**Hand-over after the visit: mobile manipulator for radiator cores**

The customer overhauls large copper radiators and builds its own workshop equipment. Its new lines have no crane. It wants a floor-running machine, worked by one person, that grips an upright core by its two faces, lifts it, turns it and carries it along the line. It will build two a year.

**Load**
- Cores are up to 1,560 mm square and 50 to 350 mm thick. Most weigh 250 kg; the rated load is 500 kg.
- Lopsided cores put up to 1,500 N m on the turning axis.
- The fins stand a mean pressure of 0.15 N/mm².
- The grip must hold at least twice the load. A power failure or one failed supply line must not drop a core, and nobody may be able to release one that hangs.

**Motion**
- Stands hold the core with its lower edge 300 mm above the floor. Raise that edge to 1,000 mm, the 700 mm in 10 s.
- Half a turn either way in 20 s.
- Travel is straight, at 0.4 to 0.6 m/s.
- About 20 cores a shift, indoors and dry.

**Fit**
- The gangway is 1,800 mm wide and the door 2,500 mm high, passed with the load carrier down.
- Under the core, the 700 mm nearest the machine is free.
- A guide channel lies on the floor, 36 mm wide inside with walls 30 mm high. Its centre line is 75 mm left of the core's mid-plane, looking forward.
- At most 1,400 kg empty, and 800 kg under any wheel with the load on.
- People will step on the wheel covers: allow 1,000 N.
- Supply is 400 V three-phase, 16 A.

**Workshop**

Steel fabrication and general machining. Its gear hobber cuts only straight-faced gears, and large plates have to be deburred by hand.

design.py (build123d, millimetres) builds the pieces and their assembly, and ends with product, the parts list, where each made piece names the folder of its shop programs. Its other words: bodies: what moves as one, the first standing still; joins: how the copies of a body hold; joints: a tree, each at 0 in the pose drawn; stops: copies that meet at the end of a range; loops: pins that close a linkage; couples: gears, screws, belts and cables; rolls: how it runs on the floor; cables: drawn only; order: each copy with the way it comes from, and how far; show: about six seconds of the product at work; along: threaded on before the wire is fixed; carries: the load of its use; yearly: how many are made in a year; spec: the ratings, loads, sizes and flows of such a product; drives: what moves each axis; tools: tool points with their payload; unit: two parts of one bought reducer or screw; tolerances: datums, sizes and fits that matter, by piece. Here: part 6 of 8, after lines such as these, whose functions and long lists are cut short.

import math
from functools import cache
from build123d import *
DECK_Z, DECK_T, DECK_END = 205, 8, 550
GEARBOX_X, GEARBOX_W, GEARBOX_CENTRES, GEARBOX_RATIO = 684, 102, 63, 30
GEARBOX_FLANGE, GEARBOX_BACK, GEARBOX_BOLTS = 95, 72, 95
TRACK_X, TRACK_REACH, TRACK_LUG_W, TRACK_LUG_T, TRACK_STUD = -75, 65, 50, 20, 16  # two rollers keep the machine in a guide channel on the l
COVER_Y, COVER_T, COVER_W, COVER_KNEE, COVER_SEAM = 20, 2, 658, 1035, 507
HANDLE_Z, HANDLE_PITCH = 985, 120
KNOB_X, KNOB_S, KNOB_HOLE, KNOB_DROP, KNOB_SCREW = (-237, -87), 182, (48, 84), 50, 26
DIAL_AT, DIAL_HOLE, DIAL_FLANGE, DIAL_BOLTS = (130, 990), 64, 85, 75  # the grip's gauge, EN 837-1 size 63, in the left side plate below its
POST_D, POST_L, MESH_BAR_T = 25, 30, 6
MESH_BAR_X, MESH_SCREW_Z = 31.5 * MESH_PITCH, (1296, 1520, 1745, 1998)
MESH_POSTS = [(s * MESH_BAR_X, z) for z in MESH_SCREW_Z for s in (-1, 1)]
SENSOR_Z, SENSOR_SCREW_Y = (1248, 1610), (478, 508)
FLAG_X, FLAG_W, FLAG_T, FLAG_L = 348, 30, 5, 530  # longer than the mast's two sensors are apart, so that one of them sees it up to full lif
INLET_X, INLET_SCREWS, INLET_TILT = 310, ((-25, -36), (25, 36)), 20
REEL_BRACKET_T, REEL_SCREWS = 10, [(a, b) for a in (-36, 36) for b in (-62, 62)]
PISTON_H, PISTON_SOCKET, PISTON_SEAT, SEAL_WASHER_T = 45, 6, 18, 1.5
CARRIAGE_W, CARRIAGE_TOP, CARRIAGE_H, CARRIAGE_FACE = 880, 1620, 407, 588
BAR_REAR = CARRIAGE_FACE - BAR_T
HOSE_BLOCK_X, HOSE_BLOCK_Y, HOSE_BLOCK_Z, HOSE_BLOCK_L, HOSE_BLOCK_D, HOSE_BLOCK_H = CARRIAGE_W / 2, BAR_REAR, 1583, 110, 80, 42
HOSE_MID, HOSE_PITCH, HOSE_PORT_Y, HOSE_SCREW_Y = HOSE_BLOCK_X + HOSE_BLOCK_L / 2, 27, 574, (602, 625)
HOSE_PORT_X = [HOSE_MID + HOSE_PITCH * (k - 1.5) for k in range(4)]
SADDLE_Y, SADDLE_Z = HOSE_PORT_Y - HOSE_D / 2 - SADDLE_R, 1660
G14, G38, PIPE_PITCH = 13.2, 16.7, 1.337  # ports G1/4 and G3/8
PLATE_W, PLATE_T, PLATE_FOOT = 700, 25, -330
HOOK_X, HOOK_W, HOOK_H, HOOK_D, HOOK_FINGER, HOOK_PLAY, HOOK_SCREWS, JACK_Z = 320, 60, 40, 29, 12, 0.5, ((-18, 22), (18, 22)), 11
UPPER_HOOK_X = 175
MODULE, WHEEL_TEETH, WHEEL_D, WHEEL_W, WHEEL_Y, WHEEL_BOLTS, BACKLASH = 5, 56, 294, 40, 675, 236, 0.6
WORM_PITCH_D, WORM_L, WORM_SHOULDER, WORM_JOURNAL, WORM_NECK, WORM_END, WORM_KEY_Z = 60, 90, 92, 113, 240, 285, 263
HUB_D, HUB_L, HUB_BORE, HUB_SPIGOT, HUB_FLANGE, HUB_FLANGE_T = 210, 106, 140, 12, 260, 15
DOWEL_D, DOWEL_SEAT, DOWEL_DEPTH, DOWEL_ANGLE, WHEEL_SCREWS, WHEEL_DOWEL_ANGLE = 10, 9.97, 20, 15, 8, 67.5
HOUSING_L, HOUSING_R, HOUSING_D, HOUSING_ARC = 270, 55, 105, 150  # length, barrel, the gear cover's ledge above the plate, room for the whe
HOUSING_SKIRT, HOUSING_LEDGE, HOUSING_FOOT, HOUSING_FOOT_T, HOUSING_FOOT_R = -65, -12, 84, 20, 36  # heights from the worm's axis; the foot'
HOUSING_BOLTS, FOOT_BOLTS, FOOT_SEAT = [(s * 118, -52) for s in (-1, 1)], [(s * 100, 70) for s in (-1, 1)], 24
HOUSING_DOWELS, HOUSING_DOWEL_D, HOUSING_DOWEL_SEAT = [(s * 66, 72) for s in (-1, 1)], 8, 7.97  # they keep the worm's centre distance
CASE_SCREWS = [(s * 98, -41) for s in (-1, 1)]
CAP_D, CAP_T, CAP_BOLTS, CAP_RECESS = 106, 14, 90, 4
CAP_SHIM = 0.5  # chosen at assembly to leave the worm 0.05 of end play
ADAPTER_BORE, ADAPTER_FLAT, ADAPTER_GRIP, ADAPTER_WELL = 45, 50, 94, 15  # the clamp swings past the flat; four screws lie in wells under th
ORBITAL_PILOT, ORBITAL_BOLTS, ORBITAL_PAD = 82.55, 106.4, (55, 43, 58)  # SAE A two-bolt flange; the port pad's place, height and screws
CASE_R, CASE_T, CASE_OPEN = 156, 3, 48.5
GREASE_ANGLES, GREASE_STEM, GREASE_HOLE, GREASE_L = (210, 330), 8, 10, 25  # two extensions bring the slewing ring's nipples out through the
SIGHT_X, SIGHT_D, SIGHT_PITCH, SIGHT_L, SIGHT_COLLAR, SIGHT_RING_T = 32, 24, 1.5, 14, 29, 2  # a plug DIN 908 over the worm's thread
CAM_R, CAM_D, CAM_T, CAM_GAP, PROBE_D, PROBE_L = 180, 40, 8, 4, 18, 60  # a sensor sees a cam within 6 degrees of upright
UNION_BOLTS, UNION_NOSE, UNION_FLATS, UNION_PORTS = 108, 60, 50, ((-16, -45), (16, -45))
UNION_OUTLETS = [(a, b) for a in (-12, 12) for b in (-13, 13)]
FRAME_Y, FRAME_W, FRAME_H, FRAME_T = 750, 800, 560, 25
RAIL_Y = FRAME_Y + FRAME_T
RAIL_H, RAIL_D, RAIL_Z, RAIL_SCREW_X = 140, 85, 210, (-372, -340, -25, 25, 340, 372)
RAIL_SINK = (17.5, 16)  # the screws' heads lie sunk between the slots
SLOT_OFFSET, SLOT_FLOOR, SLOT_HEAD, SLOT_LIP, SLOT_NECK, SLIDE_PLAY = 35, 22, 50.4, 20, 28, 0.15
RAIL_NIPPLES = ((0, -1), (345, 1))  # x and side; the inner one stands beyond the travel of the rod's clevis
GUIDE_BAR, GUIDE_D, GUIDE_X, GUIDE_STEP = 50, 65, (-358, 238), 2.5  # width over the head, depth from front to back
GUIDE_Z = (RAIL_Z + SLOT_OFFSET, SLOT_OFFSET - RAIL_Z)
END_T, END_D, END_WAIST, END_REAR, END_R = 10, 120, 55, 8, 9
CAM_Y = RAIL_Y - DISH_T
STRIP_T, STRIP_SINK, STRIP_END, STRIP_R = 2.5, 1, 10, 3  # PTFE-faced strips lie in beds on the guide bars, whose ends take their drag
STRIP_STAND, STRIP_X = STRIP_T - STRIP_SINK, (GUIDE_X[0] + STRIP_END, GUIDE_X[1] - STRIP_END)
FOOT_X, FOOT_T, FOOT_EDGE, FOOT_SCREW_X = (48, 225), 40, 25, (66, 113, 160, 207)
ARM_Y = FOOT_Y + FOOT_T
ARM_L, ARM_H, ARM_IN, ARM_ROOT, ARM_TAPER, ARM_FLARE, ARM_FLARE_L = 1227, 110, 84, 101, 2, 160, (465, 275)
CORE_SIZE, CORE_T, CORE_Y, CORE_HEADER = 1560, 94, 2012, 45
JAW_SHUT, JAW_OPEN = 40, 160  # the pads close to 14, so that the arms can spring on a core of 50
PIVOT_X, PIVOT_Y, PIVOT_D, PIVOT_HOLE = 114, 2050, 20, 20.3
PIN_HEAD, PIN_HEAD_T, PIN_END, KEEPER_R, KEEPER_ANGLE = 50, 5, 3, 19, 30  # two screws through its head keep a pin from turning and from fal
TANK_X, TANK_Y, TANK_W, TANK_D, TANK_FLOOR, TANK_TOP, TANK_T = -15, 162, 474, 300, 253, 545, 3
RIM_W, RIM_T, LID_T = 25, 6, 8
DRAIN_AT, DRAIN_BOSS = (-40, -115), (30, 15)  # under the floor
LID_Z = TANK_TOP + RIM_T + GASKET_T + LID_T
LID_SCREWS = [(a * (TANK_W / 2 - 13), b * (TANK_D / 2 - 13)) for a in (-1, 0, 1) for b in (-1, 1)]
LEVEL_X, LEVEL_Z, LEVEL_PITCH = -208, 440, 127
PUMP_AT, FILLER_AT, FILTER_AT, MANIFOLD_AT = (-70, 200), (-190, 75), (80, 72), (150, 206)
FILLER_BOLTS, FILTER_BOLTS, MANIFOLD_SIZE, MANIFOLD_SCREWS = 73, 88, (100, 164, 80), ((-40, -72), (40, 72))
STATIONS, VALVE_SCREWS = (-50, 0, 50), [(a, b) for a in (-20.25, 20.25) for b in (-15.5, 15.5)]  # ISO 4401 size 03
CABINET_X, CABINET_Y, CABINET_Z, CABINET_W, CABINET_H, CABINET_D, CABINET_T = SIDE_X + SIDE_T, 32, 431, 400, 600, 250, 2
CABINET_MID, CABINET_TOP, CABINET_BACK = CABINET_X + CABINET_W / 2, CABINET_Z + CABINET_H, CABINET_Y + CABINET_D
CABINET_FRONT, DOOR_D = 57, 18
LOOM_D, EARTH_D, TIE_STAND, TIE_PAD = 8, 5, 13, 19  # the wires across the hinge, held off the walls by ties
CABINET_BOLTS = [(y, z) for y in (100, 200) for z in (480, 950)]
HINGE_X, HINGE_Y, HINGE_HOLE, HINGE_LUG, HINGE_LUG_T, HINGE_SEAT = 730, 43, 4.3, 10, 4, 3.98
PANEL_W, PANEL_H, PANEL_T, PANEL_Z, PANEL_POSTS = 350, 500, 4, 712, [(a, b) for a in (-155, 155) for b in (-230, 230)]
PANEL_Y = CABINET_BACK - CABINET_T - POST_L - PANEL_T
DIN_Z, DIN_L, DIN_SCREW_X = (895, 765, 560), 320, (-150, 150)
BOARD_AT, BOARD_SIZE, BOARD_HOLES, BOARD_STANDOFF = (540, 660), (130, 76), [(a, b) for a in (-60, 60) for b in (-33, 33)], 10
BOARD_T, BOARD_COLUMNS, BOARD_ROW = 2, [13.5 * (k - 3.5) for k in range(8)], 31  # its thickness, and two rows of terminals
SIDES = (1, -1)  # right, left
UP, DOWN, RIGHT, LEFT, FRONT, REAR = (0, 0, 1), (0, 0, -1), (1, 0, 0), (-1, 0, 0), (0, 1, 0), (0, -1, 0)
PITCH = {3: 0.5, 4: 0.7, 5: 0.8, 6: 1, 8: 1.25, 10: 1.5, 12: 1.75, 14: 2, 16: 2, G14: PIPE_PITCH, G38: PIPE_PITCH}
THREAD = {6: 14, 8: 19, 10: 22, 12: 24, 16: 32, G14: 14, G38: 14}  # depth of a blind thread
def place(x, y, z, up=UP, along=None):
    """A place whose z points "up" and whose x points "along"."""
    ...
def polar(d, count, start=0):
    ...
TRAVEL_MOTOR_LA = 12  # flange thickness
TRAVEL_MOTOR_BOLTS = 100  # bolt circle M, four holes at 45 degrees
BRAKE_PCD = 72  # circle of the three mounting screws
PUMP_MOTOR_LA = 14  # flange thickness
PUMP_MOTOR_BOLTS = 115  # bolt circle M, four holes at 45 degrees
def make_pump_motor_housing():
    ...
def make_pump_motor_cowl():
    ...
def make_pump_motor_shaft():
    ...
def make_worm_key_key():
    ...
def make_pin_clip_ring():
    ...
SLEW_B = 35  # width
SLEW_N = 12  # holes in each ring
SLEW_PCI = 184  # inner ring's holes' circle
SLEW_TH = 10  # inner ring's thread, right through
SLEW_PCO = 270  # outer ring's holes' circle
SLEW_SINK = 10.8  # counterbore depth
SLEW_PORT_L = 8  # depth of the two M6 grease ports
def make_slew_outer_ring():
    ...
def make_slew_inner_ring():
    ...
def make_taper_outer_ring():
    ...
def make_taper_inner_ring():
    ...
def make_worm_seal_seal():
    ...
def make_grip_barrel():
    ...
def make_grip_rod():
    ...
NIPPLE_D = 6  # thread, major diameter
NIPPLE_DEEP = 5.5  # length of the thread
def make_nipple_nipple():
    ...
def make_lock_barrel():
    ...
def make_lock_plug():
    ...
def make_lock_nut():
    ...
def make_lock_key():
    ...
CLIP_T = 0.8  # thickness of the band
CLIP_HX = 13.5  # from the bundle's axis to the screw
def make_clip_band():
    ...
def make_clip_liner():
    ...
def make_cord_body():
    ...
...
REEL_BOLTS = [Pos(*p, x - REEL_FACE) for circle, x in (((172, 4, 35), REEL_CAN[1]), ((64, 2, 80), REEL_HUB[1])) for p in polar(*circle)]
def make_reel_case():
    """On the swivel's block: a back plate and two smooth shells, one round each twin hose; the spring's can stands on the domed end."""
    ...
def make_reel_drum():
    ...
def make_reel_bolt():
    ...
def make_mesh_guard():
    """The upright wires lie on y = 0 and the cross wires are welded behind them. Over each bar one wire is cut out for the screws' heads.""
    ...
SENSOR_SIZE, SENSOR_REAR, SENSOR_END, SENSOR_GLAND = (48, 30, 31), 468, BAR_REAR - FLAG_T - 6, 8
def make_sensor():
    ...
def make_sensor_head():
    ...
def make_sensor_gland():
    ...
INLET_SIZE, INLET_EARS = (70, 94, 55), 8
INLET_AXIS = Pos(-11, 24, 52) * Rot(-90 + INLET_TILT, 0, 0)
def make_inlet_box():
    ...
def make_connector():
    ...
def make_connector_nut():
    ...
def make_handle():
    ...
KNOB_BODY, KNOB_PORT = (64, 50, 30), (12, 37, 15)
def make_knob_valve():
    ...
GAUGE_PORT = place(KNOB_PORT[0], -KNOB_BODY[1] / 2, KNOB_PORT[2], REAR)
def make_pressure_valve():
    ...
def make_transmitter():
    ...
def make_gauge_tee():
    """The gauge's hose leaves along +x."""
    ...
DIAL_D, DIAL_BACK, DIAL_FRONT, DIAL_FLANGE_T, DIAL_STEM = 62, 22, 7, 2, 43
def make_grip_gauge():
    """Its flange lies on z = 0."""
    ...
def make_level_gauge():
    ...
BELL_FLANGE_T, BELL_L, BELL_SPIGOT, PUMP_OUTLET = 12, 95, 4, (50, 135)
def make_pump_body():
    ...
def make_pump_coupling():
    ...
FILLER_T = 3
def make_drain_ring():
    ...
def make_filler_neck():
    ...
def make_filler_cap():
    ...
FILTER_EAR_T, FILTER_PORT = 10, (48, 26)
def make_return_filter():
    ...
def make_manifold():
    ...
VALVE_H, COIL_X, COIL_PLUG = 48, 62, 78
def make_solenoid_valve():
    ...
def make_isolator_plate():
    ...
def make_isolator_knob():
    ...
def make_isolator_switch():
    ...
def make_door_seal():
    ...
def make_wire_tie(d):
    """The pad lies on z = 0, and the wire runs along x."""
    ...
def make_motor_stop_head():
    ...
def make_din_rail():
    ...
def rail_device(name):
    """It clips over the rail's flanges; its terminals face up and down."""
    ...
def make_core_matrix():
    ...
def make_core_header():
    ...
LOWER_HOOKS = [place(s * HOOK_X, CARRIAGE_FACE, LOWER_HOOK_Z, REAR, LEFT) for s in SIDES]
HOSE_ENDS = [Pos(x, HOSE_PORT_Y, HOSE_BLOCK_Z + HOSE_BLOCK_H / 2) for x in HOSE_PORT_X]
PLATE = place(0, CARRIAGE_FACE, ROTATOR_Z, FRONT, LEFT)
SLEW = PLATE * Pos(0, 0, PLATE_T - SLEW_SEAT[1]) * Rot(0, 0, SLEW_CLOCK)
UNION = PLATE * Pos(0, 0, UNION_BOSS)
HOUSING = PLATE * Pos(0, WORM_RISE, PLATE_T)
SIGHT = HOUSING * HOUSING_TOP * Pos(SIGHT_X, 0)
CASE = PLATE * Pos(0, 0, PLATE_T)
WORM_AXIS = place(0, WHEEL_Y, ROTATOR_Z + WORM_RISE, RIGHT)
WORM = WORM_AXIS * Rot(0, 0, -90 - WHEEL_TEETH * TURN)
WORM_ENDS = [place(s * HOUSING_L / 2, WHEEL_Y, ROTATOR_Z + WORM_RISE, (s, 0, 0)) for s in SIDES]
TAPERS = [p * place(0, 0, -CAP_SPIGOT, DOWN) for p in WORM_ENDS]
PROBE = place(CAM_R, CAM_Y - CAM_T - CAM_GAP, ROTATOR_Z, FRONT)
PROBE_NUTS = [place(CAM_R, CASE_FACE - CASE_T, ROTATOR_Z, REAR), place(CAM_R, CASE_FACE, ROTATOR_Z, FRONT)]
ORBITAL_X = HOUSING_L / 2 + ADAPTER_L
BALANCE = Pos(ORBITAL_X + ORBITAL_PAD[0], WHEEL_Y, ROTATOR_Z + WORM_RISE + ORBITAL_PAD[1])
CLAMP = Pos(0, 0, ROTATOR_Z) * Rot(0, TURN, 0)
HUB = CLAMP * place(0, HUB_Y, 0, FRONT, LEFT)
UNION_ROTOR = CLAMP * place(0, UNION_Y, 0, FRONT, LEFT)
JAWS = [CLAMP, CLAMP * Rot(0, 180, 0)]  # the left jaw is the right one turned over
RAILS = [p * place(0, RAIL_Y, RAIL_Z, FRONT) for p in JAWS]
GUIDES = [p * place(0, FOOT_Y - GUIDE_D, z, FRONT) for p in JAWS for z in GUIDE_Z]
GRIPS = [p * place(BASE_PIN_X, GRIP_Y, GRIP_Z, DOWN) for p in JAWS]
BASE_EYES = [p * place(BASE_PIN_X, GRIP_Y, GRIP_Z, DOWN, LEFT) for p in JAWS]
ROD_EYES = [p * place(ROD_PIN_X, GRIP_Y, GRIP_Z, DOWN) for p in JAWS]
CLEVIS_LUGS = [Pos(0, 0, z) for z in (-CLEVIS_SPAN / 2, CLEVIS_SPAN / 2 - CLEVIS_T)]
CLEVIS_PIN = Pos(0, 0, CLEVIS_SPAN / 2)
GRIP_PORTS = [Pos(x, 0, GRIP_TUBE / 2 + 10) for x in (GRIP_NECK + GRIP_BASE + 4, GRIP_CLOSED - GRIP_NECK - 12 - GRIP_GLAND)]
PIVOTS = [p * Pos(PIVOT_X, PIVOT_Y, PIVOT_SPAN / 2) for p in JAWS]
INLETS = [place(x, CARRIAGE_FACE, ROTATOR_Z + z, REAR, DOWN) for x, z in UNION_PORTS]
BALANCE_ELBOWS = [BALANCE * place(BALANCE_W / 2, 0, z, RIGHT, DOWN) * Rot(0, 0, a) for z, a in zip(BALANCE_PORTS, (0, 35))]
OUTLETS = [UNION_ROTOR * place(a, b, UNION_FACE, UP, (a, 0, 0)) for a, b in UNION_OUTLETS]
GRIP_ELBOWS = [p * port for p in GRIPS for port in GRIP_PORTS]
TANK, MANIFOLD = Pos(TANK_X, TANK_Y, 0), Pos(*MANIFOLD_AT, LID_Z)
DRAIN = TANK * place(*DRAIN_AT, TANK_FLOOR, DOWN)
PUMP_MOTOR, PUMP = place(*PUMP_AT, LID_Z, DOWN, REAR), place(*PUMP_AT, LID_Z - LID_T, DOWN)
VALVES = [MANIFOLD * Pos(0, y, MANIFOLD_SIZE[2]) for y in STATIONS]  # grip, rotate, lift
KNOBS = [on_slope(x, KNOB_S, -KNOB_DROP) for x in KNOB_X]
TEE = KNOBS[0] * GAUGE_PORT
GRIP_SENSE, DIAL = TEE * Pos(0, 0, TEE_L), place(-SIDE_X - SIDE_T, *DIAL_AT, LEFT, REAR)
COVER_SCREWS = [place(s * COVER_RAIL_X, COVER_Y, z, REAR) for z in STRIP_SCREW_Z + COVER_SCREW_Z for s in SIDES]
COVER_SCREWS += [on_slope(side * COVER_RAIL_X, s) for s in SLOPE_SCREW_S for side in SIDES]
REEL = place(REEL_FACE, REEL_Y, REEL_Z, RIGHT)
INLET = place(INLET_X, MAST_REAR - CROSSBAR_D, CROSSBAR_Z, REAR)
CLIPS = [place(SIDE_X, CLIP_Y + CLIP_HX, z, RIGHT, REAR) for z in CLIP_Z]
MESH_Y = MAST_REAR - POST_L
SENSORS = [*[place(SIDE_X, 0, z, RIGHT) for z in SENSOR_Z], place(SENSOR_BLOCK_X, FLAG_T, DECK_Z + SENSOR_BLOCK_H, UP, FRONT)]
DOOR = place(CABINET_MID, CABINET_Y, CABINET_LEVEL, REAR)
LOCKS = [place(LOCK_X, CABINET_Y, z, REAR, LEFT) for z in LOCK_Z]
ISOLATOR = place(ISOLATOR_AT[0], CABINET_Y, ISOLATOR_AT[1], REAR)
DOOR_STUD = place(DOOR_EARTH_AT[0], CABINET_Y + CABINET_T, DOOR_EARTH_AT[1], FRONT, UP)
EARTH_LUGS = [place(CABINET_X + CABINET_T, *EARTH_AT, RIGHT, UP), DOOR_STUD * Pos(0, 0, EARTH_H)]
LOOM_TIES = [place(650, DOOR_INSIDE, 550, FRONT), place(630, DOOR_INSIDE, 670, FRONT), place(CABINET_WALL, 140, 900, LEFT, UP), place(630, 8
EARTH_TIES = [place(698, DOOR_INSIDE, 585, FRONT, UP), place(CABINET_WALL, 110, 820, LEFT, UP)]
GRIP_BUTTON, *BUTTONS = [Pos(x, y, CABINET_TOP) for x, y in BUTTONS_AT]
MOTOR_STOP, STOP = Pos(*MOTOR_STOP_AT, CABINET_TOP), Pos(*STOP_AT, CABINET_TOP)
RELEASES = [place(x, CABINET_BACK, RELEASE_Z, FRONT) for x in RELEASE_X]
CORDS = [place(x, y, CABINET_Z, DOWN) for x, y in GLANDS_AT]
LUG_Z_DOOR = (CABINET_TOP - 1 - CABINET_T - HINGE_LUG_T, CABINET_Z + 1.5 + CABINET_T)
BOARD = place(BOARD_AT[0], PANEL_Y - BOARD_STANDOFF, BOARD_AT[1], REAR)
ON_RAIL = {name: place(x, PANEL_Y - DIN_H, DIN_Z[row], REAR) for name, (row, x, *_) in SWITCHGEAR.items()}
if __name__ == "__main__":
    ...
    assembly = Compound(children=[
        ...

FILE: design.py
        Pos(FLAG_X, BAR_REAR - FLAG_T / 2, CARRIAGE_TOP) * make_flag_strip(),  # Flag strip-1
        place(HOSE_BLOCK_X - 10, 0, HOSE_BLOCK_Z, RIGHT) * make_hose_bracket(),  # Hose bracket-1
        place(HOSE_BLOCK_X, SADDLE_Y, SADDLE_Z, RIGHT) * make_hose_saddle(),  # Hose saddle-1
        Pos(0, 0, HOSE_BLOCK_Z) * make_hose_block(),  # Hose block-1
        *[place(HOSE_BLOCK_X + HOSE_BLOCK_L, y, HOSE_BLOCK_Z, RIGHT) * fastener("Hose block screw") for y in HOSE_SCREW_Y],  # Hose block screw
        *[p * make_hose_adaptor() for p in HOSE_ENDS],  # Hose adaptor
        *[place(x, HOSE_PORT_Y, HOSE_BLOCK_Z - HOSE_BLOCK_H / 2, DOWN) * make_quick_coupling() for x in HOSE_PORT_X],  # Quick coupling

        PLATE * make_rotator_plate(),  # Rotator plate-1
        *[place(s * UPPER_HOOK_X, CARRIAGE_FACE, CARRIAGE_TOP, REAR) * make_upper_hook() for s in SIDES],  # Upper hook
        place(0, CARRIAGE_FACE, LUG_Z, REAR) * make_centre_lug(),  # Centre lug-1
        *[p * make_lower_hook() for p in LOWER_HOOKS],  # Lower hook
        *[PLATE * Pos(*p, PLATE_T) * fastener("Hook screw") for p in HOOK_BOLTS],  # Hook screw
        *[p * place(0, FASTENERS["Jack screw"][2] - HOOK_PLAY, JACK_Z, FRONT) * fastener("Jack screw") for p in LOWER_HOOKS],  # Jack screw
        *[p * place(0, HOOK_H, JACK_Z, FRONT) * fastener("Jack nut") for p in LOWER_HOOKS],  # Jack nut
        SLEW * make_slew_outer_ring(),  # Slewing ring outer race-1
        HUB * Pos(0, 0, -SLEW_B) * make_slew_inner_ring(),  # Slewing ring inner race-1
        *[SLEW * Pos(*p, SLEW_B - SLEW_SINK) * fastener("Slewing ring screw") for p in polar(SLEW_PCO, SLEW_N)],  # Slewing ring screw
        UNION * make_union_stator(),  # Rotary union stator-1
        UNION_ROTOR * make_union_rotor(),  # Rotary union rotor-1
        *[UNION * Pos(*p, UNION_FLANGE_T) * fastener("Union screw") for p in polar(UNION_BOLTS, 4, 45)],  # Union screw
        HUB * make_hub(),  # Hub-1
        HUB * Pos(0, 0, WHEEL_Y - HUB_Y) * make_worm_wheel(),  # Worm wheel-1
        *[HUB * Pos(*p, HUB_SEAT + HUB_FLANGE_T) * fastener("Worm wheel screw") for p in polar(WHEEL_BOLTS, WHEEL_SCREWS)],  # Worm wheel screw
        *[HUB * place(*p, HUB_SEAT + HUB_FLANGE_T, DOWN) * fastener("Wheel dowel") for p in WHEEL_DOWELS],  # Wheel dowel
        HOUSING * make_worm_housing(),  # Worm housing-1
        WORM * make_worm(),  # Worm-1
        *[p * make_taper_outer_ring() for p in TAPERS],  # Worm bearing cup
        *[p * make_taper_inner_ring() for p in TAPERS],  # Worm bearing cone
        WORM * place(12.5 - 4, 0, WORM_KEY_Z, RIGHT, UP) * make_worm_key_key(),  # Worm key-1
        WORM * Pos(0, 0, WORM_NECK) * make_coupling(),  # Coupling-1
        WORM_ENDS[1] * make_cap_shim(),  # Cap shim-1
        WORM_ENDS[1] * Pos(0, 0, CAP_SHIM) * make_end_cap(),  # End cap-1
        *[WORM_ENDS[1] * Pos(*p, CAP_SHIM + CAP_T) * fastener("End cap screw") for p in polar(CAP_BOLTS, 4, 45)],  # End cap screw
        WORM_ENDS[0] * make_motor_adapter(),  # Motor adapter-1
        WORM_ENDS[0] * place(0, 0, SEAL_SEAT, DOWN) * make_worm_seal_seal(),  # Worm seal-1
        *[WORM_ENDS[0] * Pos(*p, ADAPTER_GRIP) * fastener("Adapter screw") for p in polar(CAP_BOLTS, 4, 45)],  # Adapter screw
        WORM_AXIS * Pos(0, 0, ORBITAL_X) * make_orbital_motor_body(),  # Orbital motor body-1
        WORM * Pos(0, 0, ORBITAL_X) * make_orbital_motor_shaft(),  # Orbital motor shaft-1
        *[WORM_AXIS * Pos(*p, ORBITAL_X + ORBITAL_FLANGE_T) * fastener("Orbital motor screw") for p in polar(ORBITAL_BOLTS, 2, 90)],  # Orbital motor screw
        BALANCE * make_balance_valve(),  # Counterbalance valve-1
        *[BALANCE * Pos(*p, BALANCE_FOOT) * fastener("Balance valve screw") for p in polar(ORBITAL_PAD[2], 2, 90)],  # Balance valve screw
        HOUSING * HOUSING_TOP * make_nipple_nipple(),  # Worm nipple-1
        SIGHT * make_sight_ring(),  # Sight plug ring-1
        SIGHT * Pos(0, 0, SIGHT_RING_T) * make_sight_plug(),  # Sight plug-1
        CASE * make_gear_band(),  # Gear band-1
        CASE * Pos(0, 0, HOUSING_D) * make_gear_cover(),  # Gear cover-1
        CASE * make_inspection_lid(),  # Inspection lid-1
        *[CASE * p * Pos(0, 0, CASE_T) * fastener("Inspection lid screw") for p in CASE_LID_SCREWS],  # Inspection lid screw
        *[SLEW * p * make_nipple_extension() for p in SLEW_PORTS],  # Nipple extension
        *[SLEW * p * Pos(0, 0, GREASE_L) * make_nipple_nipple() for p in SLEW_PORTS],  # Slewing ring nipple
        *[HOUSING * Pos(*p, HOUSING_D) * fastener("Housing screw") for p in HOUSING_BOLTS],  # Housing screw
        *[HOUSING * Pos(*p, HOUSING_FOOT_T) * fastener("Housing foot screw") for p in FOOT_BOLTS],  # Housing foot screw
        *[HOUSING * Pos(*p, -PLATE_T) * fastener("Housing dowel") for p in HOUSING_DOWELS],  # Housing dowel
        *[HOUSING * Pos(*p, HOUSING_D + CASE_T) * fastener("Gear cover screw") for p in CASE_SCREWS],  # Gear cover screw
        PROBE * make_upright_sensor(),  # Upright sensor-1
        *[p * thin_nut(PROBE_D, 24, 4) for p in PROBE_NUTS],  # Upright sensor nut
        HUB * Pos(0, 0, CASE_FACE - HUB_Y - V_RING_PRESS) * make_v_ring(),  # V-ring-1
        *[p * make_banjo_eye() for p in INLETS + OUTLETS],  # Banjo eye
        *[p * make_banjo_bolt() for p in INLETS + OUTLETS],  # Banjo bolt
        *[p * make_elbow() for p in BALANCE_ELBOWS],  # Elbow
        *[p * make_elbow(G38, 22) for p in GRIP_ELBOWS],  # Cylinder elbow

        CLAMP * place(0, RAIL_Y, 0, REAR) * make_clamp_plate(),  # Clamp plate-1
        *[p * place(CAM_R, CAM_Y, 0, REAR) * make_upright_cam() for p in JAWS],  # Upright cam
        *[HUB * Pos(*p, HUB_L + FRAME_T) * fastener("Hub screw") for p in polar(SLEW_PCI, SLEW_N)],  # Hub screw
        *[HUB * place(*p, HUB_L + FRAME_T, DOWN) * fastener("Hub dowel") for p in polar(SLEW_PCI, 2, DOWEL_ANGLE)],  # Hub dowel
        *[p * make_guide_rail() for p in RAILS],  # Guide rail
        *[p * Pos(x, 0, RAIL_D - RAIL_SINK[1]) * fastener("Rail screw") for p in RAILS for x in RAIL_SCREW_X],  # Rail screw

        *[p * place(x, s * RAIL_H / 2, (SLOT_FLOOR + SLOT_DEPTH) / 2, (0, s, 0)) * make_nipple_nipple() for p in RAILS for x, s in RAIL_NIPPLES],  # Rail nipple
        *[p * place(FRAME_W / 2, FRAME_Y, 0, RIGHT) * make_end_plate() for p in JAWS],  # End plate
        *[p * place(FRAME_W / 2 + END_T, RAIL_Y + y, s * RAIL_Z + z, RIGHT) * fastener("End plate screw") for p in JAWS for s in SIDES for y, z in END_SCREWS],  # End plate screw
        *[p * q * make_base_lug() for p in BASE_EYES for q in CLEVIS_LUGS],  # Base lug
        *[p * CLEVIS_PIN * make_cylinder_pin() for p in BASE_EYES],  # Base pin
        *[p * make_grip_barrel() for p in GRIPS],  # Grip cylinder barrel
        *[p * Pos(JAW_SHUT, 0, 0) * make_grip_rod() for p in GRIPS],  # Grip cylinder rod
        *[p * make_guide_bar() for p in GUIDES],  # Guide bar
        *[p * Pos(0, 0, -STRIP_STAND) * slide_strip(GUIDE_BAR) for p in GUIDES],  # Floor strip
        *[p * Pos(0, s * (GUIDE_BAR - LIP_STRIP_W) / 2, GUIDE_HEAD - STRIP_SINK) * slide_strip(LIP_STRIP_W) for p in GUIDES for s in SIDES],  # Lip strip
        *[p * place(0, ARM_Y, 0, REAR) * make_arm_foot() for p in JAWS],  # Arm foot
        *[p * place(x, ARM_Y, z, FRONT) * fastener("Foot screw") for p in JAWS for x in FOOT_SCREW_X for z in GUIDE_Z],  # Foot screw
        *[p * q * make_rod_lug() for p in ROD_EYES for q in CLEVIS_LUGS],  # Rod lug
        *[p * CLEVIS_PIN * make_cylinder_pin() for p in ROD_EYES],  # Rod pin
        *[p * CLEVIS_PIN * Pos(*q, PIN_HEAD_T) * fastener("Keeper screw") for p in BASE_EYES + ROD_EYES for q in KEEPERS],  # Keeper screw
        *[p * place(ARM_IN, ARM_Y, 0, RIGHT) * make_inner_cheek() for p in JAWS],  # Inner cheek
        *[p * Pos(ARM_OUT, ARM_Y, 0) * Rot(0, 0, ARM_TAPER) * place(0, 0, 0, RIGHT) * make_arm_cheek() for p in JAWS],  # Arm cheek
        *[p * Pos(0, ARM_Y, 0) * make_upper_arm_flange() for p in JAWS],  # Upper arm flange
        *[p * Pos(0, ARM_Y, 0) * make_lower_arm_flange() for p in JAWS],  # Lower arm flange
        *[p * place(ARM_IN, ARM_Y + ARM_L, 0, RIGHT) * make_arm_tip() for p in JAWS],  # Arm tip
        *[p * place(PAD_FACE, PIVOT_Y, 0, RIGHT) * make_pad_plate() for p in JAWS],  # Pad plate
        *[p * place(CORE_T / 2, PIVOT_Y, 0, RIGHT) * make_pad_rubber() for p in JAWS],  # Pad rubber
        *[p * make_pad_pin() for p in PIVOTS],  # Pad pin
        *[p * place(0, 0, -PIVOT_SPAN - 0.35, DOWN) * make_pin_clip_ring() for p in PIVOTS],  # Pad pin circlip
        CLAMP * Pos(0, CORE_Y, 0) * make_core_matrix(),  # Radiator core-1
        *[CLAMP * Pos(0, CORE_Y, s * (CORE_SIZE - CORE_HEADER) / 2) * make_core_header() for s in SIDES],  # Core header

        TANK * make_tank_shell(),  # Tank shell-1
        TANK * place(0, TANK_D / 2, 0, REAR) * make_tank_wall(),  # Tank wall-1
        *[TANK * place(s * TANK_W / 2, 0, DECK_Z, UP, (-s, 0, 0)) * make_tank_end() for s in SIDES],  # Tank end
        TANK * Pos(0, 0, TANK_TOP) * make_tank_rim(),  # Tank rim-1
        DRAIN * make_drain_boss(),  # Drain boss-1
        DRAIN * Pos(0, 0, DRAIN_BOSS[1]) * make_drain_ring(),  # Drain ring-1
        DRAIN * Pos(0, 0, DRAIN_BOSS[1] + SEAL_WASHER_T) * make_drain_plug(),  # Drain plug-1
        TANK * Pos(0, 0, TANK_TOP + RIM_T) * make_tank_gasket(),  # Tank gasket-1
        Pos(0, 0, LID_Z - LID_T) * make_tank_lid(),  # Tank lid-1
        *[TANK * Pos(*p, LID_Z) * fastener("Lid screw") for p in LID_SCREWS],  # Lid screw
        *[Pos(*p, DECK_Z + TANK_T) * fastener("Tank screw") for p in TANK_BOLTS],  # Tank screw
        place(LEVEL_X, TANK_Y - TANK_D / 2, LEVEL_Z, REAR) * make_level_gauge(),  # Level gauge-1
        *[place(LEVEL_X, TANK_Y - TANK_D / 2 + TANK_T, LEVEL_Z + s * LEVEL_PITCH / 2, FRONT) * fastener("Level gauge nut") for s in SIDES],  # Level gauge nut
        PUMP_MOTOR * make_pump_motor_housing(),  # Pump motor housing-1
        PUMP_MOTOR * make_pump_motor_cowl(),  # Pump motor cowl-1
        PUMP_MOTOR * make_pump_motor_shaft(),  # Pump motor shaft-1
        PUMP * make_pump_body(),  # Pump body-1
        PUMP_MOTOR * Pos(0, 0, LID_T) * make_pump_coupling(),  # Pump coupling-1
        *[PUMP * Pos(*p, BELL_FLANGE_T) * fastener("Pump screw") for p in polar(PUMP_MOTOR_BOLTS, 4, 45)],  # Pump screw
        Pos(*FILLER_AT, LID_Z) * make_filler_neck(),  # Filler neck-1
        Pos(*FILLER_AT, LID_Z) * make_filler_cap(),  # Filler cap-1
        *[Pos(*FILLER_AT, LID_Z) * Pos(*p, FILLER_T) * fastener("Filler screw") for p in polar(FILLER_BOLTS, 3, 90)],  # Filler screw
        Pos(*FILTER_AT, LID_Z) * make_return_filter(),  # Return filter-1
        *[Pos(*FILTER_AT, LID_Z) * Pos(*p, FILTER_EAR_T) * fastener("Filter screw") for p in polar(FILTER_BOLTS, 2, 135)],  # Filter screw
        MANIFOLD * make_manifold(),  # Manifold-1
        *[MANIFOLD * Pos(*p, MANIFOLD_SIZE[2]) * fastener("Manifold screw") for p in MANIFOLD_SCREWS],  # Manifold screw
        *[p * make_solenoid_valve() for p in VALVES],  # Solenoid valve
        *[p * Pos(*q, VALVE_H) * fastener("Valve screw") for p in VALVES for q in VALVE_SCREWS],  # Valve screw
        KNOBS[0] * make_pressure_valve(),  # Grip pressure valve-1
        TEE * make_gauge_tee(),  # Gauge tee-1
        GRIP_SENSE * make_transmitter(),  # Grip pressure sensor-1
        DIAL * make_grip_gauge(),  # Grip gauge-1
        *[DIAL * Pos(*p, DIAL_FLANGE_T) * fastener("Gauge screw") for p in polar(DIAL_BOLTS, 3, 90)],  # Gauge screw
        KNOBS[1] * make_knob_valve(),  # Turning speed valve-1
        *[p * Pos(s * KNOB_SCREW, 10, KNOB_BODY[2]) * fastener("Knob valve screw") for p in KNOBS for s in SIDES],  # Knob valve screw
        Pos(0, 0, 0) * make_rear_cover(),  # Rear cover-1
        place(0, COVER_Y + COVER_T, 0, REAR) * make_right_cover_strip(),  # Right cover strip-1
        place(0, COVER_Y + COVER_T, 0, REAR) * make_left_cover_strip(),  # Left cover strip-1
        *[p * fastener("Cover screw") for p in COVER_SCREWS],  # Cover screw
        place(0, COVER_Y, HANDLE_Z, REAR) * make_handle(),  # Handle-1
        *[place(s * HANDLE_PITCH / 2, COVER_Y + COVER_T, HANDLE_Z, FRONT) * fastener("Handle screw") for s in SIDES],  # Handle screw

        Pos(0, MESH_Y, 0) * make_mesh_guard(),  # Mesh guard-1
        *[place(s * MESH_BAR_X, MESH_Y + MESH_BAR_T, 0, REAR) * make_mesh_bar() for s in SIDES],  # Mesh bar
        *[place(x, MESH_Y, z, REAR) * fastener("Mesh screw") for x, z in MESH_POSTS],  # Mesh screw
        REEL * make_reel_case(),  # Hose reel case-1
        REEL * make_reel_drum(),  # Hose reel drum-1
        *[REEL * p * make_reel_bolt() for p in REEL_BOLTS],  # Hose reel bolt
        *[REEL * place(*p, -REEL_BRACKET_T, DOWN) * fastener("Reel screw") for p in REEL_SCREWS],  # Reel screw
        *[p * make_sensor() for p in SENSORS],  # Height sensor
        *[p * make_sensor_head() for p in SENSORS],  # Height sensor head
        *[p * make_sensor_gland() for p in SENSORS],  # Height sensor gland
        *[p * Pos(y, 0, SENSOR_SIZE[2]) * fastener("Sensor screw") for p in SENSORS for y in SENSOR_SCREW_Y],  # Sensor screw
        *[p * make_clip_band() for p in CLIPS],  # P-clip band
        *[p * make_clip_liner() for p in CLIPS],  # P-clip liner
        *[p * Pos(CLIP_HX, 0, 2 * CLIP_T + 0.2) * fastener("Clip screw") for p in CLIPS],  # Clip screw
        INLET * make_inlet_box(),  # Mains inlet-1
        *[INLET * Pos(*p, INLET_EARS) * fastener("Inlet screw") for p in INLET_SCREWS],  # Inlet screw
        INLET * INLET_AXIS * make_connector(),  # Mains connector-1
        INLET * INLET_AXIS * make_connector_nut(),  # Connector nut-1

        Pos(0, 0, CABINET_Z + CABINET_T) * make_cabinet_shell(),  # Cabinet shell-1
        Pos(0, 0, CABINET_TOP - CABINET_T) * make_cabinet_top(),  # Cabinet top-1
        Pos(0, 0, CABINET_Z) * make_cabinet_floor(),  # Cabinet floor-1
        place(CABINET_MID, CABINET_FRONT, CABINET_LEVEL, REAR) * make_cabinet_frame(),  # Cabinet frame-1
        *[place(CABINET_MID, CABINET_FRONT - CABINET_T, CABINET_LEVEL, REAR, side) * make_cabinet_lip() for side in (RIGHT, LEFT)],  # Cabinet lip
        *[Pos(HINGE_X, HINGE_Y, z) * make_hinge_lug() for z in LUG_Z_DOOR],  # Hinge lug
        *[p * fastener("Hinge pin") for p in (Pos(HINGE_X, HINGE_Y, LUG_Z_DOOR[0]), place(HINGE_X, HINGE_Y, LUG_Z_DOOR[1] + HINGE_LUG_T, DOWN))],  # Hinge pin
        *[place(CABINET_MID + a, CABINET_BACK - CABINET_T, PANEL_Z + b, REAR) * make_panel_post() for a, b in PANEL_POSTS],  # Panel post
        *[place(CABINET_X + CABINET_T, y, z, RIGHT) * fastener("Cabinet screw") for y, z in CABINET_BOLTS],  # Cabinet screw
        place(CABINET_MID, PANEL_Y + PANEL_T, PANEL_Z, REAR) * make_mounting_panel(),  # Mounting panel-1
        *[place(CABINET_MID + a, PANEL_Y, PANEL_Z + b, REAR) * fastener("Panel screw") for a, b in PANEL_POSTS],  # Panel screw
        *[place(CABINET_MID, PANEL_Y, z, REAR) * make_din_rail() for z in DIN_Z],  # Din rail
        *[place(CABINET_MID + x, PANEL_Y - 1, z, REAR) * fastener("Din rail screw") for z in DIN_Z for x in DIN_SCREW_X],  # Din rail screw
        ON_RAIL["Main breaker"] * rail_device("Main breaker"),  # Main breaker-1
        ON_RAIL["First contactor"] * rail_device("First contactor"),  # First contactor-1
        ON_RAIL["Second contactor"] * rail_device("Second contactor"),  # Second contactor-1
        ON_RAIL["Safety relay"] * rail_device("Safety relay"),  # Safety relay-1
        ON_RAIL["Power supply"] * rail_device("Power supply"),  # Power supply-1
        ON_RAIL["Two-hand relay"] * rail_device("Two-hand relay"),  # Two-hand relay-1
        ON_RAIL["Motor breaker"] * rail_device("Motor breaker"),  # Motor breaker-1
        ON_RAIL["Pump contactor"] * rail_device("Pump contactor"),  # Pump contactor-1
        ON_RAIL["Interlock relays"] * rail_device("Interlock relays"),  # Interlock relays-1
        ON_RAIL["Inverter"] * rail_device("Inverter"),  # Inverter-1
        ON_RAIL["Terminal block"] * rail_device("Terminal block"),  # Terminal block-1
        ON_RAIL["Safety controller"] * rail_device("Safety controller"),  # Safety controller-1
        *[BOARD * Pos(*p, -BOARD_STANDOFF) * make_standoff_standoff() for p in BOARD_HOLES],  # Standoff
        BOARD * make_valve_board(),  # Valve board-1
        *[BOARD * Pos(*p, BOARD_T) * fastener("Board screw") for p in BOARD_HOLES],  # Board screw
        *[p * make_cord_body() for p in CORDS],  # Cable gland body
        *[p * make_cord_seal() for p in CORDS],  # Cable gland seal
        *[p * make_cord_dome_nut() for p in CORDS],  # Cable gland dome nut
        *[p * make_cord_locknut() for p in CORDS],  # Cable gland locknut
        *[p * make_button_barrel() for p in BUTTONS],  # Button barrel
        *[p * make_button_button() for p in BUTTONS],  # Button
        *[p * make_button_nut() for p in BUTTONS],  # Button nut
        *[p * make_button_blocks() for p in BUTTONS],  # Button contacts
        GRIP_BUTTON * make_button_barrel(),  # Grip button barrel-1
        GRIP_BUTTON * make_button_button(),  # Grip button-1
        GRIP_BUTTON * make_button_nut(),  # Grip button nut-1
        GRIP_BUTTON * make_button_blocks((-10, 0)),  # Grip button contacts-1
        *[p * make_button_barrel() for p in RELEASES],  # Release barrel
        *[p * make_button_button() for p in RELEASES],  # Release button
        *[p * make_button_nut() for p in RELEASES],  # Release nut
        *[p * make_button_blocks((-10, 10)) for p in RELEASES],  # Release contacts
        MOTOR_STOP * make_button_barrel(),  # Motor stop barrel-1
        MOTOR_STOP * make_motor_stop_head(),  # Motor stop head-1
        MOTOR_STOP * make_button_nut(),  # Motor stop nut-1
        MOTOR_STOP * make_button_blocks((-10, 10)),  # Motor stop contacts-1
        STOP * make_stop_body(),  # Emergency stop body-1
        STOP * make_stop_head(),  # Emergency stop head-1
        STOP * make_stop_nut(),  # Emergency stop nut-1
        STOP * make_stop_contacts(),  # Emergency stop contacts-1
        DOOR * make_cabinet_door(),  # Cabinet door-1
        DOOR * Pos(0, 0, -CABINET_T) * make_door_seal(),  # Door seal-1
        *[p * make_wire_tie(LOOM_D) for p in LOOM_TIES],  # Loom tie
        *[p * make_wire_tie(EARTH_D) for p in EARTH_TIES],  # Earth wire tie
        DOOR_STUD * make_earth_stud(),  # Earth stud-1
        *[p * make_tag_lug() for p in EARTH_LUGS],  # Earth lug
        *[p * Pos(0, 0, TAG_T) * make_spring_washer() for p in EARTH_LUGS],  # Earth washer
        EARTH_LUGS[0] * Pos(0, 0, TAG_T + SPRING_S) * fastener("Earth screw"),  # Earth screw-1
        EARTH_LUGS[1] * Pos(0, 0, TAG_T + SPRING_S) * fastener("Earth nut"),  # Earth nut-1
        *[p * make_lock_barrel() for p in LOCKS],  # Lock barrel
        *[p * make_lock_plug() for p in LOCKS],  # Lock plug
        *[p * Rot(0, 0, 30) * make_lock_nut() for p in LOCKS],  # Lock nut
        LOCKS[1] * make_lock_key(),  # Lock key-1
        ISOLATOR * make_isolator_plate(),  # Isolator plate-1
        ISOLATOR * make_isolator_knob(),  # Isolator knob-1
        ISOLATOR * make_isolator_switch(),  # Isolator switch-1
    ])


# ---------------------------------------------------------------- the product

YELLOW, BLACK, RED, BLUE, GREY = "#e6a60a paint", "#121316 paint", "#c4200f paint", "#0d3f94 paint", "#c3c5bf paint"
S235, S355, DC01, C45 = "mild steel S235", "structural steel S355", "steel DC01", "steel C45"
ALLOY, BRONZE, IRON = "alloy steel 42CrMo4", "phosphor bronze", "ductile iron"


def made(material, finish, *names, **more):
    return {name: {"folder": name.lower().replace(" ", "_"), "material": material, "finish": finish, **more} for name in names}


def bought(what, parts):
    """The parts of one unit: name: (material, finish, grams, threads...)."""
    entry = lambda material, finish, grams, *threads: {"bought": what, "material": material, "finish": finish, "grams": grams, **({"threads": list(threads)} if threads else {})}
    return {name: entry(*part) for name, part in parts.items()}


def thread(d, at, z0, z1, male=False, pitch=None):
    return {"male": male, "d": d, "pitch": pitch or PITCH[d], "from": point(at, 0, 0, z0), "to": point(at, 0, 0, z1)}


def point(at, *offset):
    return [round(v, 3) for v in (at * Pos(*offset or (0, 0, 0))).position]


def way(at, *local):
    return [round(v, 5) for v in (at * Pos(*local)).position - at.position]


def each(name, *numbers):
    """Copies by number, or all up to a count."""
    return [f"{name}-{k}" for k in (numbers if len(numbers) > 1 else range(1, numbers[0] + 1))]


def one(*names, k=1):
    return [f"{name}-{k}" for name in names]


def joined(how, first, *others):
    return [[first, other, how] for other in others]


def put(copies, *moves):
    """Moves are a way and its length, once or several times, from the place outward."""
    step = {"put": [copies] if isinstance(copies, str) else copies}
    if len(moves) > 2:
        return {**step, "path": [[length * v for v in side] for side, length in zip(moves[::2], moves[1::2])]}
    return {**step, "from": list(moves[0]), "travel": moves[1]} if moves else step


def group(name, steps, *moves):
    return [{"group": name, "steps": steps}, put("@" + name, *moves)]


HERE = Pos(0, 0, 0)
PAYLOAD_KG, RELIEF_BAR, LIFT_BAR, PAD_N = 500, 140, 90, 12500
PIECES = {
    **made(S355, YELLOW, "Side member", "Cross member", "Centre member", "Left upright", "Right upright", "Crossbar", "Mast tie", "Stub axle"),
    **made(S235, YELLOW, "Member cap", "Bumper", "Deck", "Outrigger", "Bearing pad", "Torque lug", "Left side plate", "Right side plate", "Crossbar cap"),
    **made(S235, YELLOW, "Reel bracket", "Cover rail", "Slope rail", "Valve bracket", "Guide lug", "Sensor block"),
    **made(S235, YELLOW, "Mesh post", "Mesh bar", "Low guard top", "Low guard side", "Low guard cheek", "High guard top", "High guard side", "High guard cheek"),
    **made(DC01, BLACK, "Rear cover", "Left cover strip", "Right cover strip"),
    **made(C45, "bright steel", "Drive axle", "Axle collar", "Sheave pin", "Coupling"),
    **made(C45, "bright steel", "Base pin", "Rod pin", folder="cylinder_pin"),
    **made(S235, "zinc steel", "End washer", "Torque arm", "Hose block"),
    **made(S355, BLACK, "Cylinder base", "Barrel", "Barrel collar", "Anchor plate", "Crosshead"),
    **made(IRON, BLACK, "Gland"),
    **made("hardened shaft steel", "chrome", "Ram"),
    **made(BRONZE, "bronze", "Piston", "Thrust pad"),
    **made(C45, "blackened steel", "Sheave", "Pad pin"),
    **made(ALLOY, "blackened steel", "Chain anchor", "Guide bar"),
    **made(S355, BLACK, "Carriage bar", "Roller bracket", "Roller stub", "Anchor block", "Hose bracket", "Flag strip"),
    **made("case-hardening steel 16MnCr5", "ground steel", "Mast roller"),
    **made(ALLOY, "ground steel", "Worm"),
    **made(S355, RED, "Rotator plate", "Upper hook", "Lower hook", "Centre lug", "Hub", "End cap", "End plate", "Base lug"),
    **made(IRON, RED, "Worm housing", "Guide rail"),
    **made("aluminium 6061-T6", RED, "Motor adapter"),
    **made("cast steel", RED, "Clamp plate"),
    **made(S235, RED, "Gear band", "Gear cover", "Inspection lid", "Upright cam"),
    **made(S355, BLACK, "Arm foot", "Rod lug", "Arm cheek", "Inner cheek", "Upper arm flange", "Lower arm flange"),
    **made("cast steel", BLACK, "Arm tip"),
    **made("aluminium A356", BLACK, "Pad plate"),
    **made("rubber NBR", "black rubber", "Pad rubber", "Tank gasket"),
    **made(S235, BLUE, "Tank shell", "Tank wall", "Tank end", "Tank rim", "Tank lid", "Drain boss"),
    **made(DC01, GREY, "Cabinet shell", "Cabinet top", "Cabinet floor", "Cabinet frame", "Cabinet lip", "Cabinet door"),
    **made(S355, GREY, "Hinge lug"),
    **made(S235, GREY, "Panel post"),
    **made(S235, "zinc steel", "Mounting panel"),
    **made(DC01, "bright steel", "Cap shim"),
    **made("FR4", "green plastic", "Valve board"),
    **made(S355, BLACK, "Hose saddle"),
    **{name: {"bought": f"{standard} {'' if standard == 'ISO2338' else 'M'}{d}{f'x{length}' if length else ''}"} for name, (standard, d, length) in FASTENERS.items()},
    **bought("oval flanged bearing unit UCFL206, shaft 30, bolts 117 apart", {
        "Axle bearing housing": ("cast iron", "green paint", 620), "Axle bearing outer ring": ("bearing steel", "bright steel", 170),
        "Axle bearing inner ring": ("bearing steel", "bright steel", 140)}),
    **bought("parallel key DIN6885 A 8 x 7 x 40, steel C45", {"Axle key": (C45, "bright steel", 17)}),
    **bought("parallel key DIN6885 A 8 x 7 x 32, steel C45", {"Worm key": (C45, "bright steel", 13)}),
    **bought("polyurethane drive wheel 200 x 50, cast iron, 850 kg, with slit taper bush 1615, bore 30 with keyway", {
        "Drive wheel centre": ("cast iron", "grey paint", 3700), "Drive wheel tread": ("polyurethane", "red", 392), "Taper bush": ("cast iron", "blackened steel", 440)}),
    **bought("hardened dowel pin ISO8734 8 m6 x 50", {"Collar pin": ("hardened steel", "ground steel", 20)}),
    **bought("polyurethane wheel 200 x 50, bore 25, ball-bearing, cast iron, 850 kg", {
        "Front wheel centre": ("cast iron", "grey paint", 2989), "Front wheel tread": ("polyurethane", "red", 392), "Front wheel bearings": ("bearing steel", "steel", 299)}),
    **bought("stud track roller KR35, sealed, 35 x 18, stud M16 x 1.5 with nut, static 14 kN", {
        "Guide stud": ("bearing steel", "bright steel", 85, thread(TRACK_STUD, HERE, TRACK_STUD_L - 17, TRACK_STUD_L, True, 1.5)),
        "Guide roller": ("bearing steel", "ground steel", 85), "Guide nut": ("steel", "zinc steel", 19, thread(TRACK_STUD, HERE, 0, TRACK_NUT[1], False, 1.5))}),
    **bought("worm gearbox size 63, 30:1, 160 N m, hollow shaft 30, IEC 80 B14 input, double-ended worm", {
        "Gearbox case": ("aluminium", "#3b6fb0 paint", 3500, *[thread(8, Pos(*p), GEARBOX_W / 2, GEARBOX_W / 2 - 14) for p in polar(GEARBOX_BOLTS, 4, 45)],
                         *[thread(4, GEARBOX_INPUT * Pos(*p), -GEARBOX_BACK, 10 - GEARBOX_BACK) for p in polar(BRAKE_PCD, 3)]),
        "Gearbox output": ("bronze on cast iron", "steel", 1900), "Gearbox worm": ("hardened steel", "steel", 800)}),
    **bought("three-phase cage motor, frame 80, face-mounted B14, 0.55 kW, 1400 rpm, 400 V", {
        "Travel motor housing": ("aluminium", "grey paint", 8360, *[thread(6, Pos(*p), 0, -TRAVEL_MOTOR_LA) for p in polar(TRAVEL_MOTOR_BOLTS, 4, 45)]),
        "Travel motor cowl": ("mild steel", "black paint", 285), "Travel motor shaft": (C45, "steel", 855)}),
    **bought("spring-applied brake 4 N m, 24 V, bore 14, 87 x 42.3, flange", {
        "Brake body": (S235, "zinc steel", 876), "Brake plate": (S235, "nitrided grey steel", 207),
        "Brake rotor": ("steel hub, aluminium disc with linings", "black linings", 80), "Brake leads": ("copper wire in silicone", "red silicone", 0.3)}),
    **bought("hose-burst valve G3/8 with elbow, 350 bar, shuts at 12 l/min", {"Hose-burst valve": ("steel", "zinc steel", 180, thread(G38, HERE, 0, -12, True))}),
    **bought("U-cup piston seal for a 60 bore and a 50 groove, NBR 90 Shore, 160 bar", {"Piston seal": ("rubber NBR", "black rubber", 6)}),
    **bought("copper sealing washer 16 x 24 x 1.5", {"Sealing washer": ("copper", "copper", 3)}),
    **bought("sintered breather M6", {"Breather": ("brass", "brass", 6, thread(6, HERE, 0, -6, True))}),
    **bought("rod wiper 50 x 58 x 5, 8 over the lip, NBR", {"Wiper": ("rubber NBR", "black rubber", 4)}),
    "Gland O-ring": {"bought": "ORING 56x2.5", "material": "rubber NBR"},
    **bought("shaft circlip DIN 471 25 x 1.2, groove 23.9 x 1.3", {"Sheave circlip": ("spring steel", "blackened spring steel", 1.8)}),
    **bought("shaft circlip DIN 471 40 x 1.75, groove 37.5 x 1.85", {"Stub circlip": ("spring steel", "blackened spring steel", 6)}),
    **bought("bore circlip DIN 472 80 x 2.5, groove 83.5 x 2.65", {"Roller circlip": ("spring steel", "blackened spring steel", 24)}),
    **bought("shaft circlip DIN 471 20 x 1.2, groove 19 x 1.3", {"Pad pin circlip": ("spring steel", "blackened spring steel", 1.3)}),
    **bought("wrapped composite bush 25 x 28 x 25", {"Sheave bush": ("mild steel strip with sintered bronze and PTFE lining", "tin-plated steel", 23)}),
    **bought("sealed double-row angular contact ball bearing 3208-2RS C3, 40 x 80 x 30.2, static 34 kN", {
        "Roller bearing inner ring": ("bearing steel", "ground steel", 280), "Roller bearing outer ring": ("bearing steel", "ground steel", 310)}),
    **bought("hydraulic hose adaptor G1/4 with crimped ferrule, black zinc, 400 bar", {"Hose adaptor": ("steel", "blackened steel", 45, thread(G14, HERE, 0, -11, True))}),
    **bought("hydraulic quick coupling G1/4, ISO 7241 A, 350 bar", {"Quick coupling": ("steel", "zinc steel", 210, thread(G14, HERE, 0, -11, True))}),
    **bought("adjustable hydraulic elbow G1/4, 400 bar", {"Elbow": ("steel", "zinc steel", 65, thread(G14, HERE, 0, -11, True))}),
    **bought("adjustable hydraulic elbow G3/8, 400 bar", {"Cylinder elbow": ("steel", "zinc steel", 85, thread(G38, HERE, 0, -11, True))}),
    **bought("hydraulic banjo fitting G1/4 with bonded seals and hexagon socket bolt, 250 bar", {
        "Banjo eye": ("steel", "zinc steel", 45), "Banjo bolt": ("steel", "zinc steel", 35, thread(G14, HERE, 0, -11, True))}),
    **bought("inner end link of leaf chain BL534 (LH1034), ISO 4347, 49 kN", {"Chain end link": ("hardened steel", "blackened steel", 31)}),
    **bought("hardened anchor pin 5.96 x 32 for leaf chain BL534, headed, 1.6 cross hole", {"Chain pin": ("hardened steel", "steel", 8)}),
    **bought("opened split pin ISO1234 1.6 x 12, in 6 mm pin, zinc-plated steel", {"Split pin": ("mild steel", "zinc steel", 0.2)}),
    **bought("shim ring 15 x 21 x 1, steel, DIN 988", {"Thrust shim": ("steel", "bright steel", 1.3)}),
    **bought("PTFE-faced steel sliding strip 50 x 2.5, cut to length", {"Floor strip": ("mild steel strip with sintered bronze and PTFE lining", "grey plastic", 540)}),
    **bought("PTFE-faced steel sliding strip 11 x 2.5, cut to length", {"Lip strip": ("mild steel strip with sintered bronze and PTFE lining", "grey plastic", 119)}),
    **{name: entry for name in ("Hose slot liner", "Cable slot liner", "Guard slot liner")
       for entry in bought("rubber strip 2 thick, NBR, cut to length", {name: ("rubber NBR", "black rubber", 6)}).values()},
    **bought("bolted crossed roller bearing 160 x 295 x 35, static 173 kN, with two M6 grease ports in the outer race", {
        "Slewing ring outer race": ("bearing steel", "ground steel", 6546, *[thread(NIPPLE_D, p, 0, -SLEW_PORT_L) for p in SLEW_PORTS]),
        "Slewing ring inner race": ("bearing steel", "ground steel", 4854, *[thread(SLEW_TH, Pos(*p), SLEW_B, 0) for p in polar(SLEW_PCI, SLEW_N)])}),

    **bought("worm wheel rim, CuSn12Ni2, throated, module 5, 56 teeth, for a right-hand single-start worm of 60", {
        "Worm wheel": (BRONZE, "bronze", 9740, *[thread(8, Pos(*p), WHEEL_W / 2, WHEEL_W / 2 - THREAD[8]) for p in polar(WHEEL_BOLTS, WHEEL_SCREWS)])}),
    **bought("two-passage hydraulic rotary union, with a 50:50 flow divider for two cylinders, G1/4, 250 bar", {
        "Rotary union stator": ("steel", "zinc steel", 3900, *[thread(G14, Pos(*p, -UNION_BOSS), 0, 14) for p in UNION_PORTS]),
        "Rotary union rotor": ("steel", "chrome", 2300, *[thread(G14, Pos(*p), UNION_FACE, UNION_FACE - 14) for p in UNION_OUTLETS])}),
    **bought("taper roller bearing 30306, 30 x 72 x 20.75", {
        "Worm bearing cup": ("bearing steel 100Cr6", "ground steel", 129), "Worm bearing cone": ("bearing steel 100Cr6", "ground steel", 261)}),
    **bought("rotary shaft seal 30 x 47 x 7, type A, nbr", {"Worm seal": ("rubber", "black rubber", 16)}),
    **bought("V-ring seal for a 210 shaft, NBR", {"V-ring": ("rubber NBR", "black rubber", 170)}),
    **bought("hydraulic orbital motor 50 cm3, 93 N m at 140 bar, SAE A flange, shaft 25", {
        "Orbital motor body": ("cast iron", "black paint", 4900, *[thread(8, place(s * ORBITAL_PAD[2] / 2, ORBITAL_PAD[1], ORBITAL_PAD[0], FRONT), 0, -14) for s in SIDES]),
        "Orbital motor shaft": ("hardened steel", "steel", 750)}),
    **bought("dual counterbalance valve, flanged to the motor, G1/4, 210 bar", {
        "Counterbalance valve": ("steel", RED, 3100, *[thread(G14, place(BALANCE_W / 2, 0, z, RIGHT), 0, -14) for z in BALANCE_PORTS])}),
    **bought("grease nipple M6, DIN 71412 A, straight", {"Worm nipple": ("zinc steel", "zinc steel", 3, thread(6, HERE, -NIPPLE_DEEP, 0, True))}),
    **bought("grease nipple M6, DIN 71412 A, straight", {"Rail nipple": ("zinc steel", "zinc steel", 3, thread(6, HERE, -NIPPLE_DEEP, 0, True))}),
    **bought("grease nipple M6, DIN 71412 A, straight", {"Slewing ring nipple": ("zinc steel", "zinc steel", 3, thread(6, HERE, -NIPPLE_DEEP, 0, True))}),
    **bought("grease nipple extension M6 male to M6 female, 25 long", {
        "Nipple extension": ("zinc steel", "zinc steel", 11, thread(6, HERE, -NIPPLE_DEEP, 0, True), thread(6, HERE, GREASE_L, GREASE_L - SLEW_PORT_L))}),
    **bought("screw plug DIN908 M24x1.5, steel, hexagon socket 12", {"Sight plug": (S235, "zinc steel", 62, thread(SIGHT_D, HERE, 0, -SIGHT_L, True, SIGHT_PITCH))}),
    **bought("flat sealing ring DIN 7603 24 x 29 x 2, copper, for M24", {"Sight plug ring": ("copper, annealed", "copper", 3.5)}),
    **bought("hydraulic cylinder 50/25 x 200, eye ends for 25 mm pins, 250 bar, with a 1:5.5 pilot-operated check valve built on to its rod port", {
        "Grip cylinder barrel": ("steel", BLACK, 4200, *[thread(G38, p, 0, -12) for p in GRIP_PORTS]), "Grip cylinder rod": ("steel, hard chromed", "chrome", 2200)}),
    **{name: {**entry, "prop": True} for name, entry in bought("copper radiator core 1560 x 1560 x 94", {
        "Radiator core": ("copper fins on brass tubes", "#4b302c paint", 230000), "Core header": ("tinned brass", "#4d565c paint", 10000)}).items()},
    **bought("oil level gauge, bolts M10 127 apart", {"Level gauge": ("PA6", "black plastic", 140, *[thread(10, Pos(*p), 0, -12, True) for p in polar(LEVEL_PITCH, 2, 90)])}),
    **bought("three-phase cage motor, frame 90L, face-mounted B14, 2.2 kW, 2870 rpm, 400 V", {
        "Pump motor housing": ("aluminium", BLUE, 13200, *[thread(8, Pos(*p), 0, -PUMP_MOTOR_LA) for p in polar(PUMP_MOTOR_BOLTS, 4, 45)]),
        "Pump motor cowl": ("mild steel", "black paint", 450), "Pump motor shaft": (C45, "steel", 1350)}),
    **bought("gear pump 3 cm3, 8.5 l/min, 210 bar, with bell housing, coupling and strainer for IEC 90 B14", {
        "Pump body": ("aluminium", "aluminium", 2400), "Pump coupling": ("steel", "steel", 700)}),
    **bought("filler breather with screw cap and basket, screws on a 73 circle", {
        "Filler neck": ("steel", "black paint", 160, thread(48, HERE, 30, 16, True, 2)), "Filler cap": ("PA6", "black plastic", 90, thread(48, HERE, 16, 30, False, 2))}),
    **bought("screw plug DIN910 M16x1.5, steel, hexagon head 17", {"Drain plug": (S235, "zinc steel", 37, thread(DRAIN_D, HERE, -2.25, -DRAIN_L, True, DRAIN_PITCH))}),
    **bought("flat sealing ring DIN 7603 16 x 20 x 1.5, copper, for M16", {"Drain ring": ("copper, annealed", "copper", 1.4)}),
    **bought("tank-top return filter 25 l/min, 10 micron, with clogging gauge", {"Return filter": ("aluminium", "black paint", 900)}),
    **bought(f"three-station ISO 4401-03 manifold with {RELIEF_BAR} bar relief valve; on the lift line a {LIFT_BAR} bar relief valve "
             "and an 8 l/min lowering valve; a check valve in the lift's feed; on the grip's feed a 5.3 l/min flow control", {
        "Manifold": ("steel", "blackened steel", 8200, *[thread(5, Pos(a, y + b), MANIFOLD_SIZE[2], MANIFOLD_SIZE[2] - 10) for y in STATIONS for a, b in VALVE_SCREWS])}),
    **bought("4/3 seated solenoid valve ISO 4401-03, 24 V 8 W coils with built-in suppressors, 210 bar", {"Solenoid valve": ("cast iron", "black paint", 2000)}),
    **bought("in-line pressure reducing valve with knob and reverse check, G1/4, 50 to 140 bar, gauge port on the outlet", {
        "Grip pressure valve": ("steel", "zinc steel", 750, thread(G14, GAUGE_PORT, 0, -14))}),
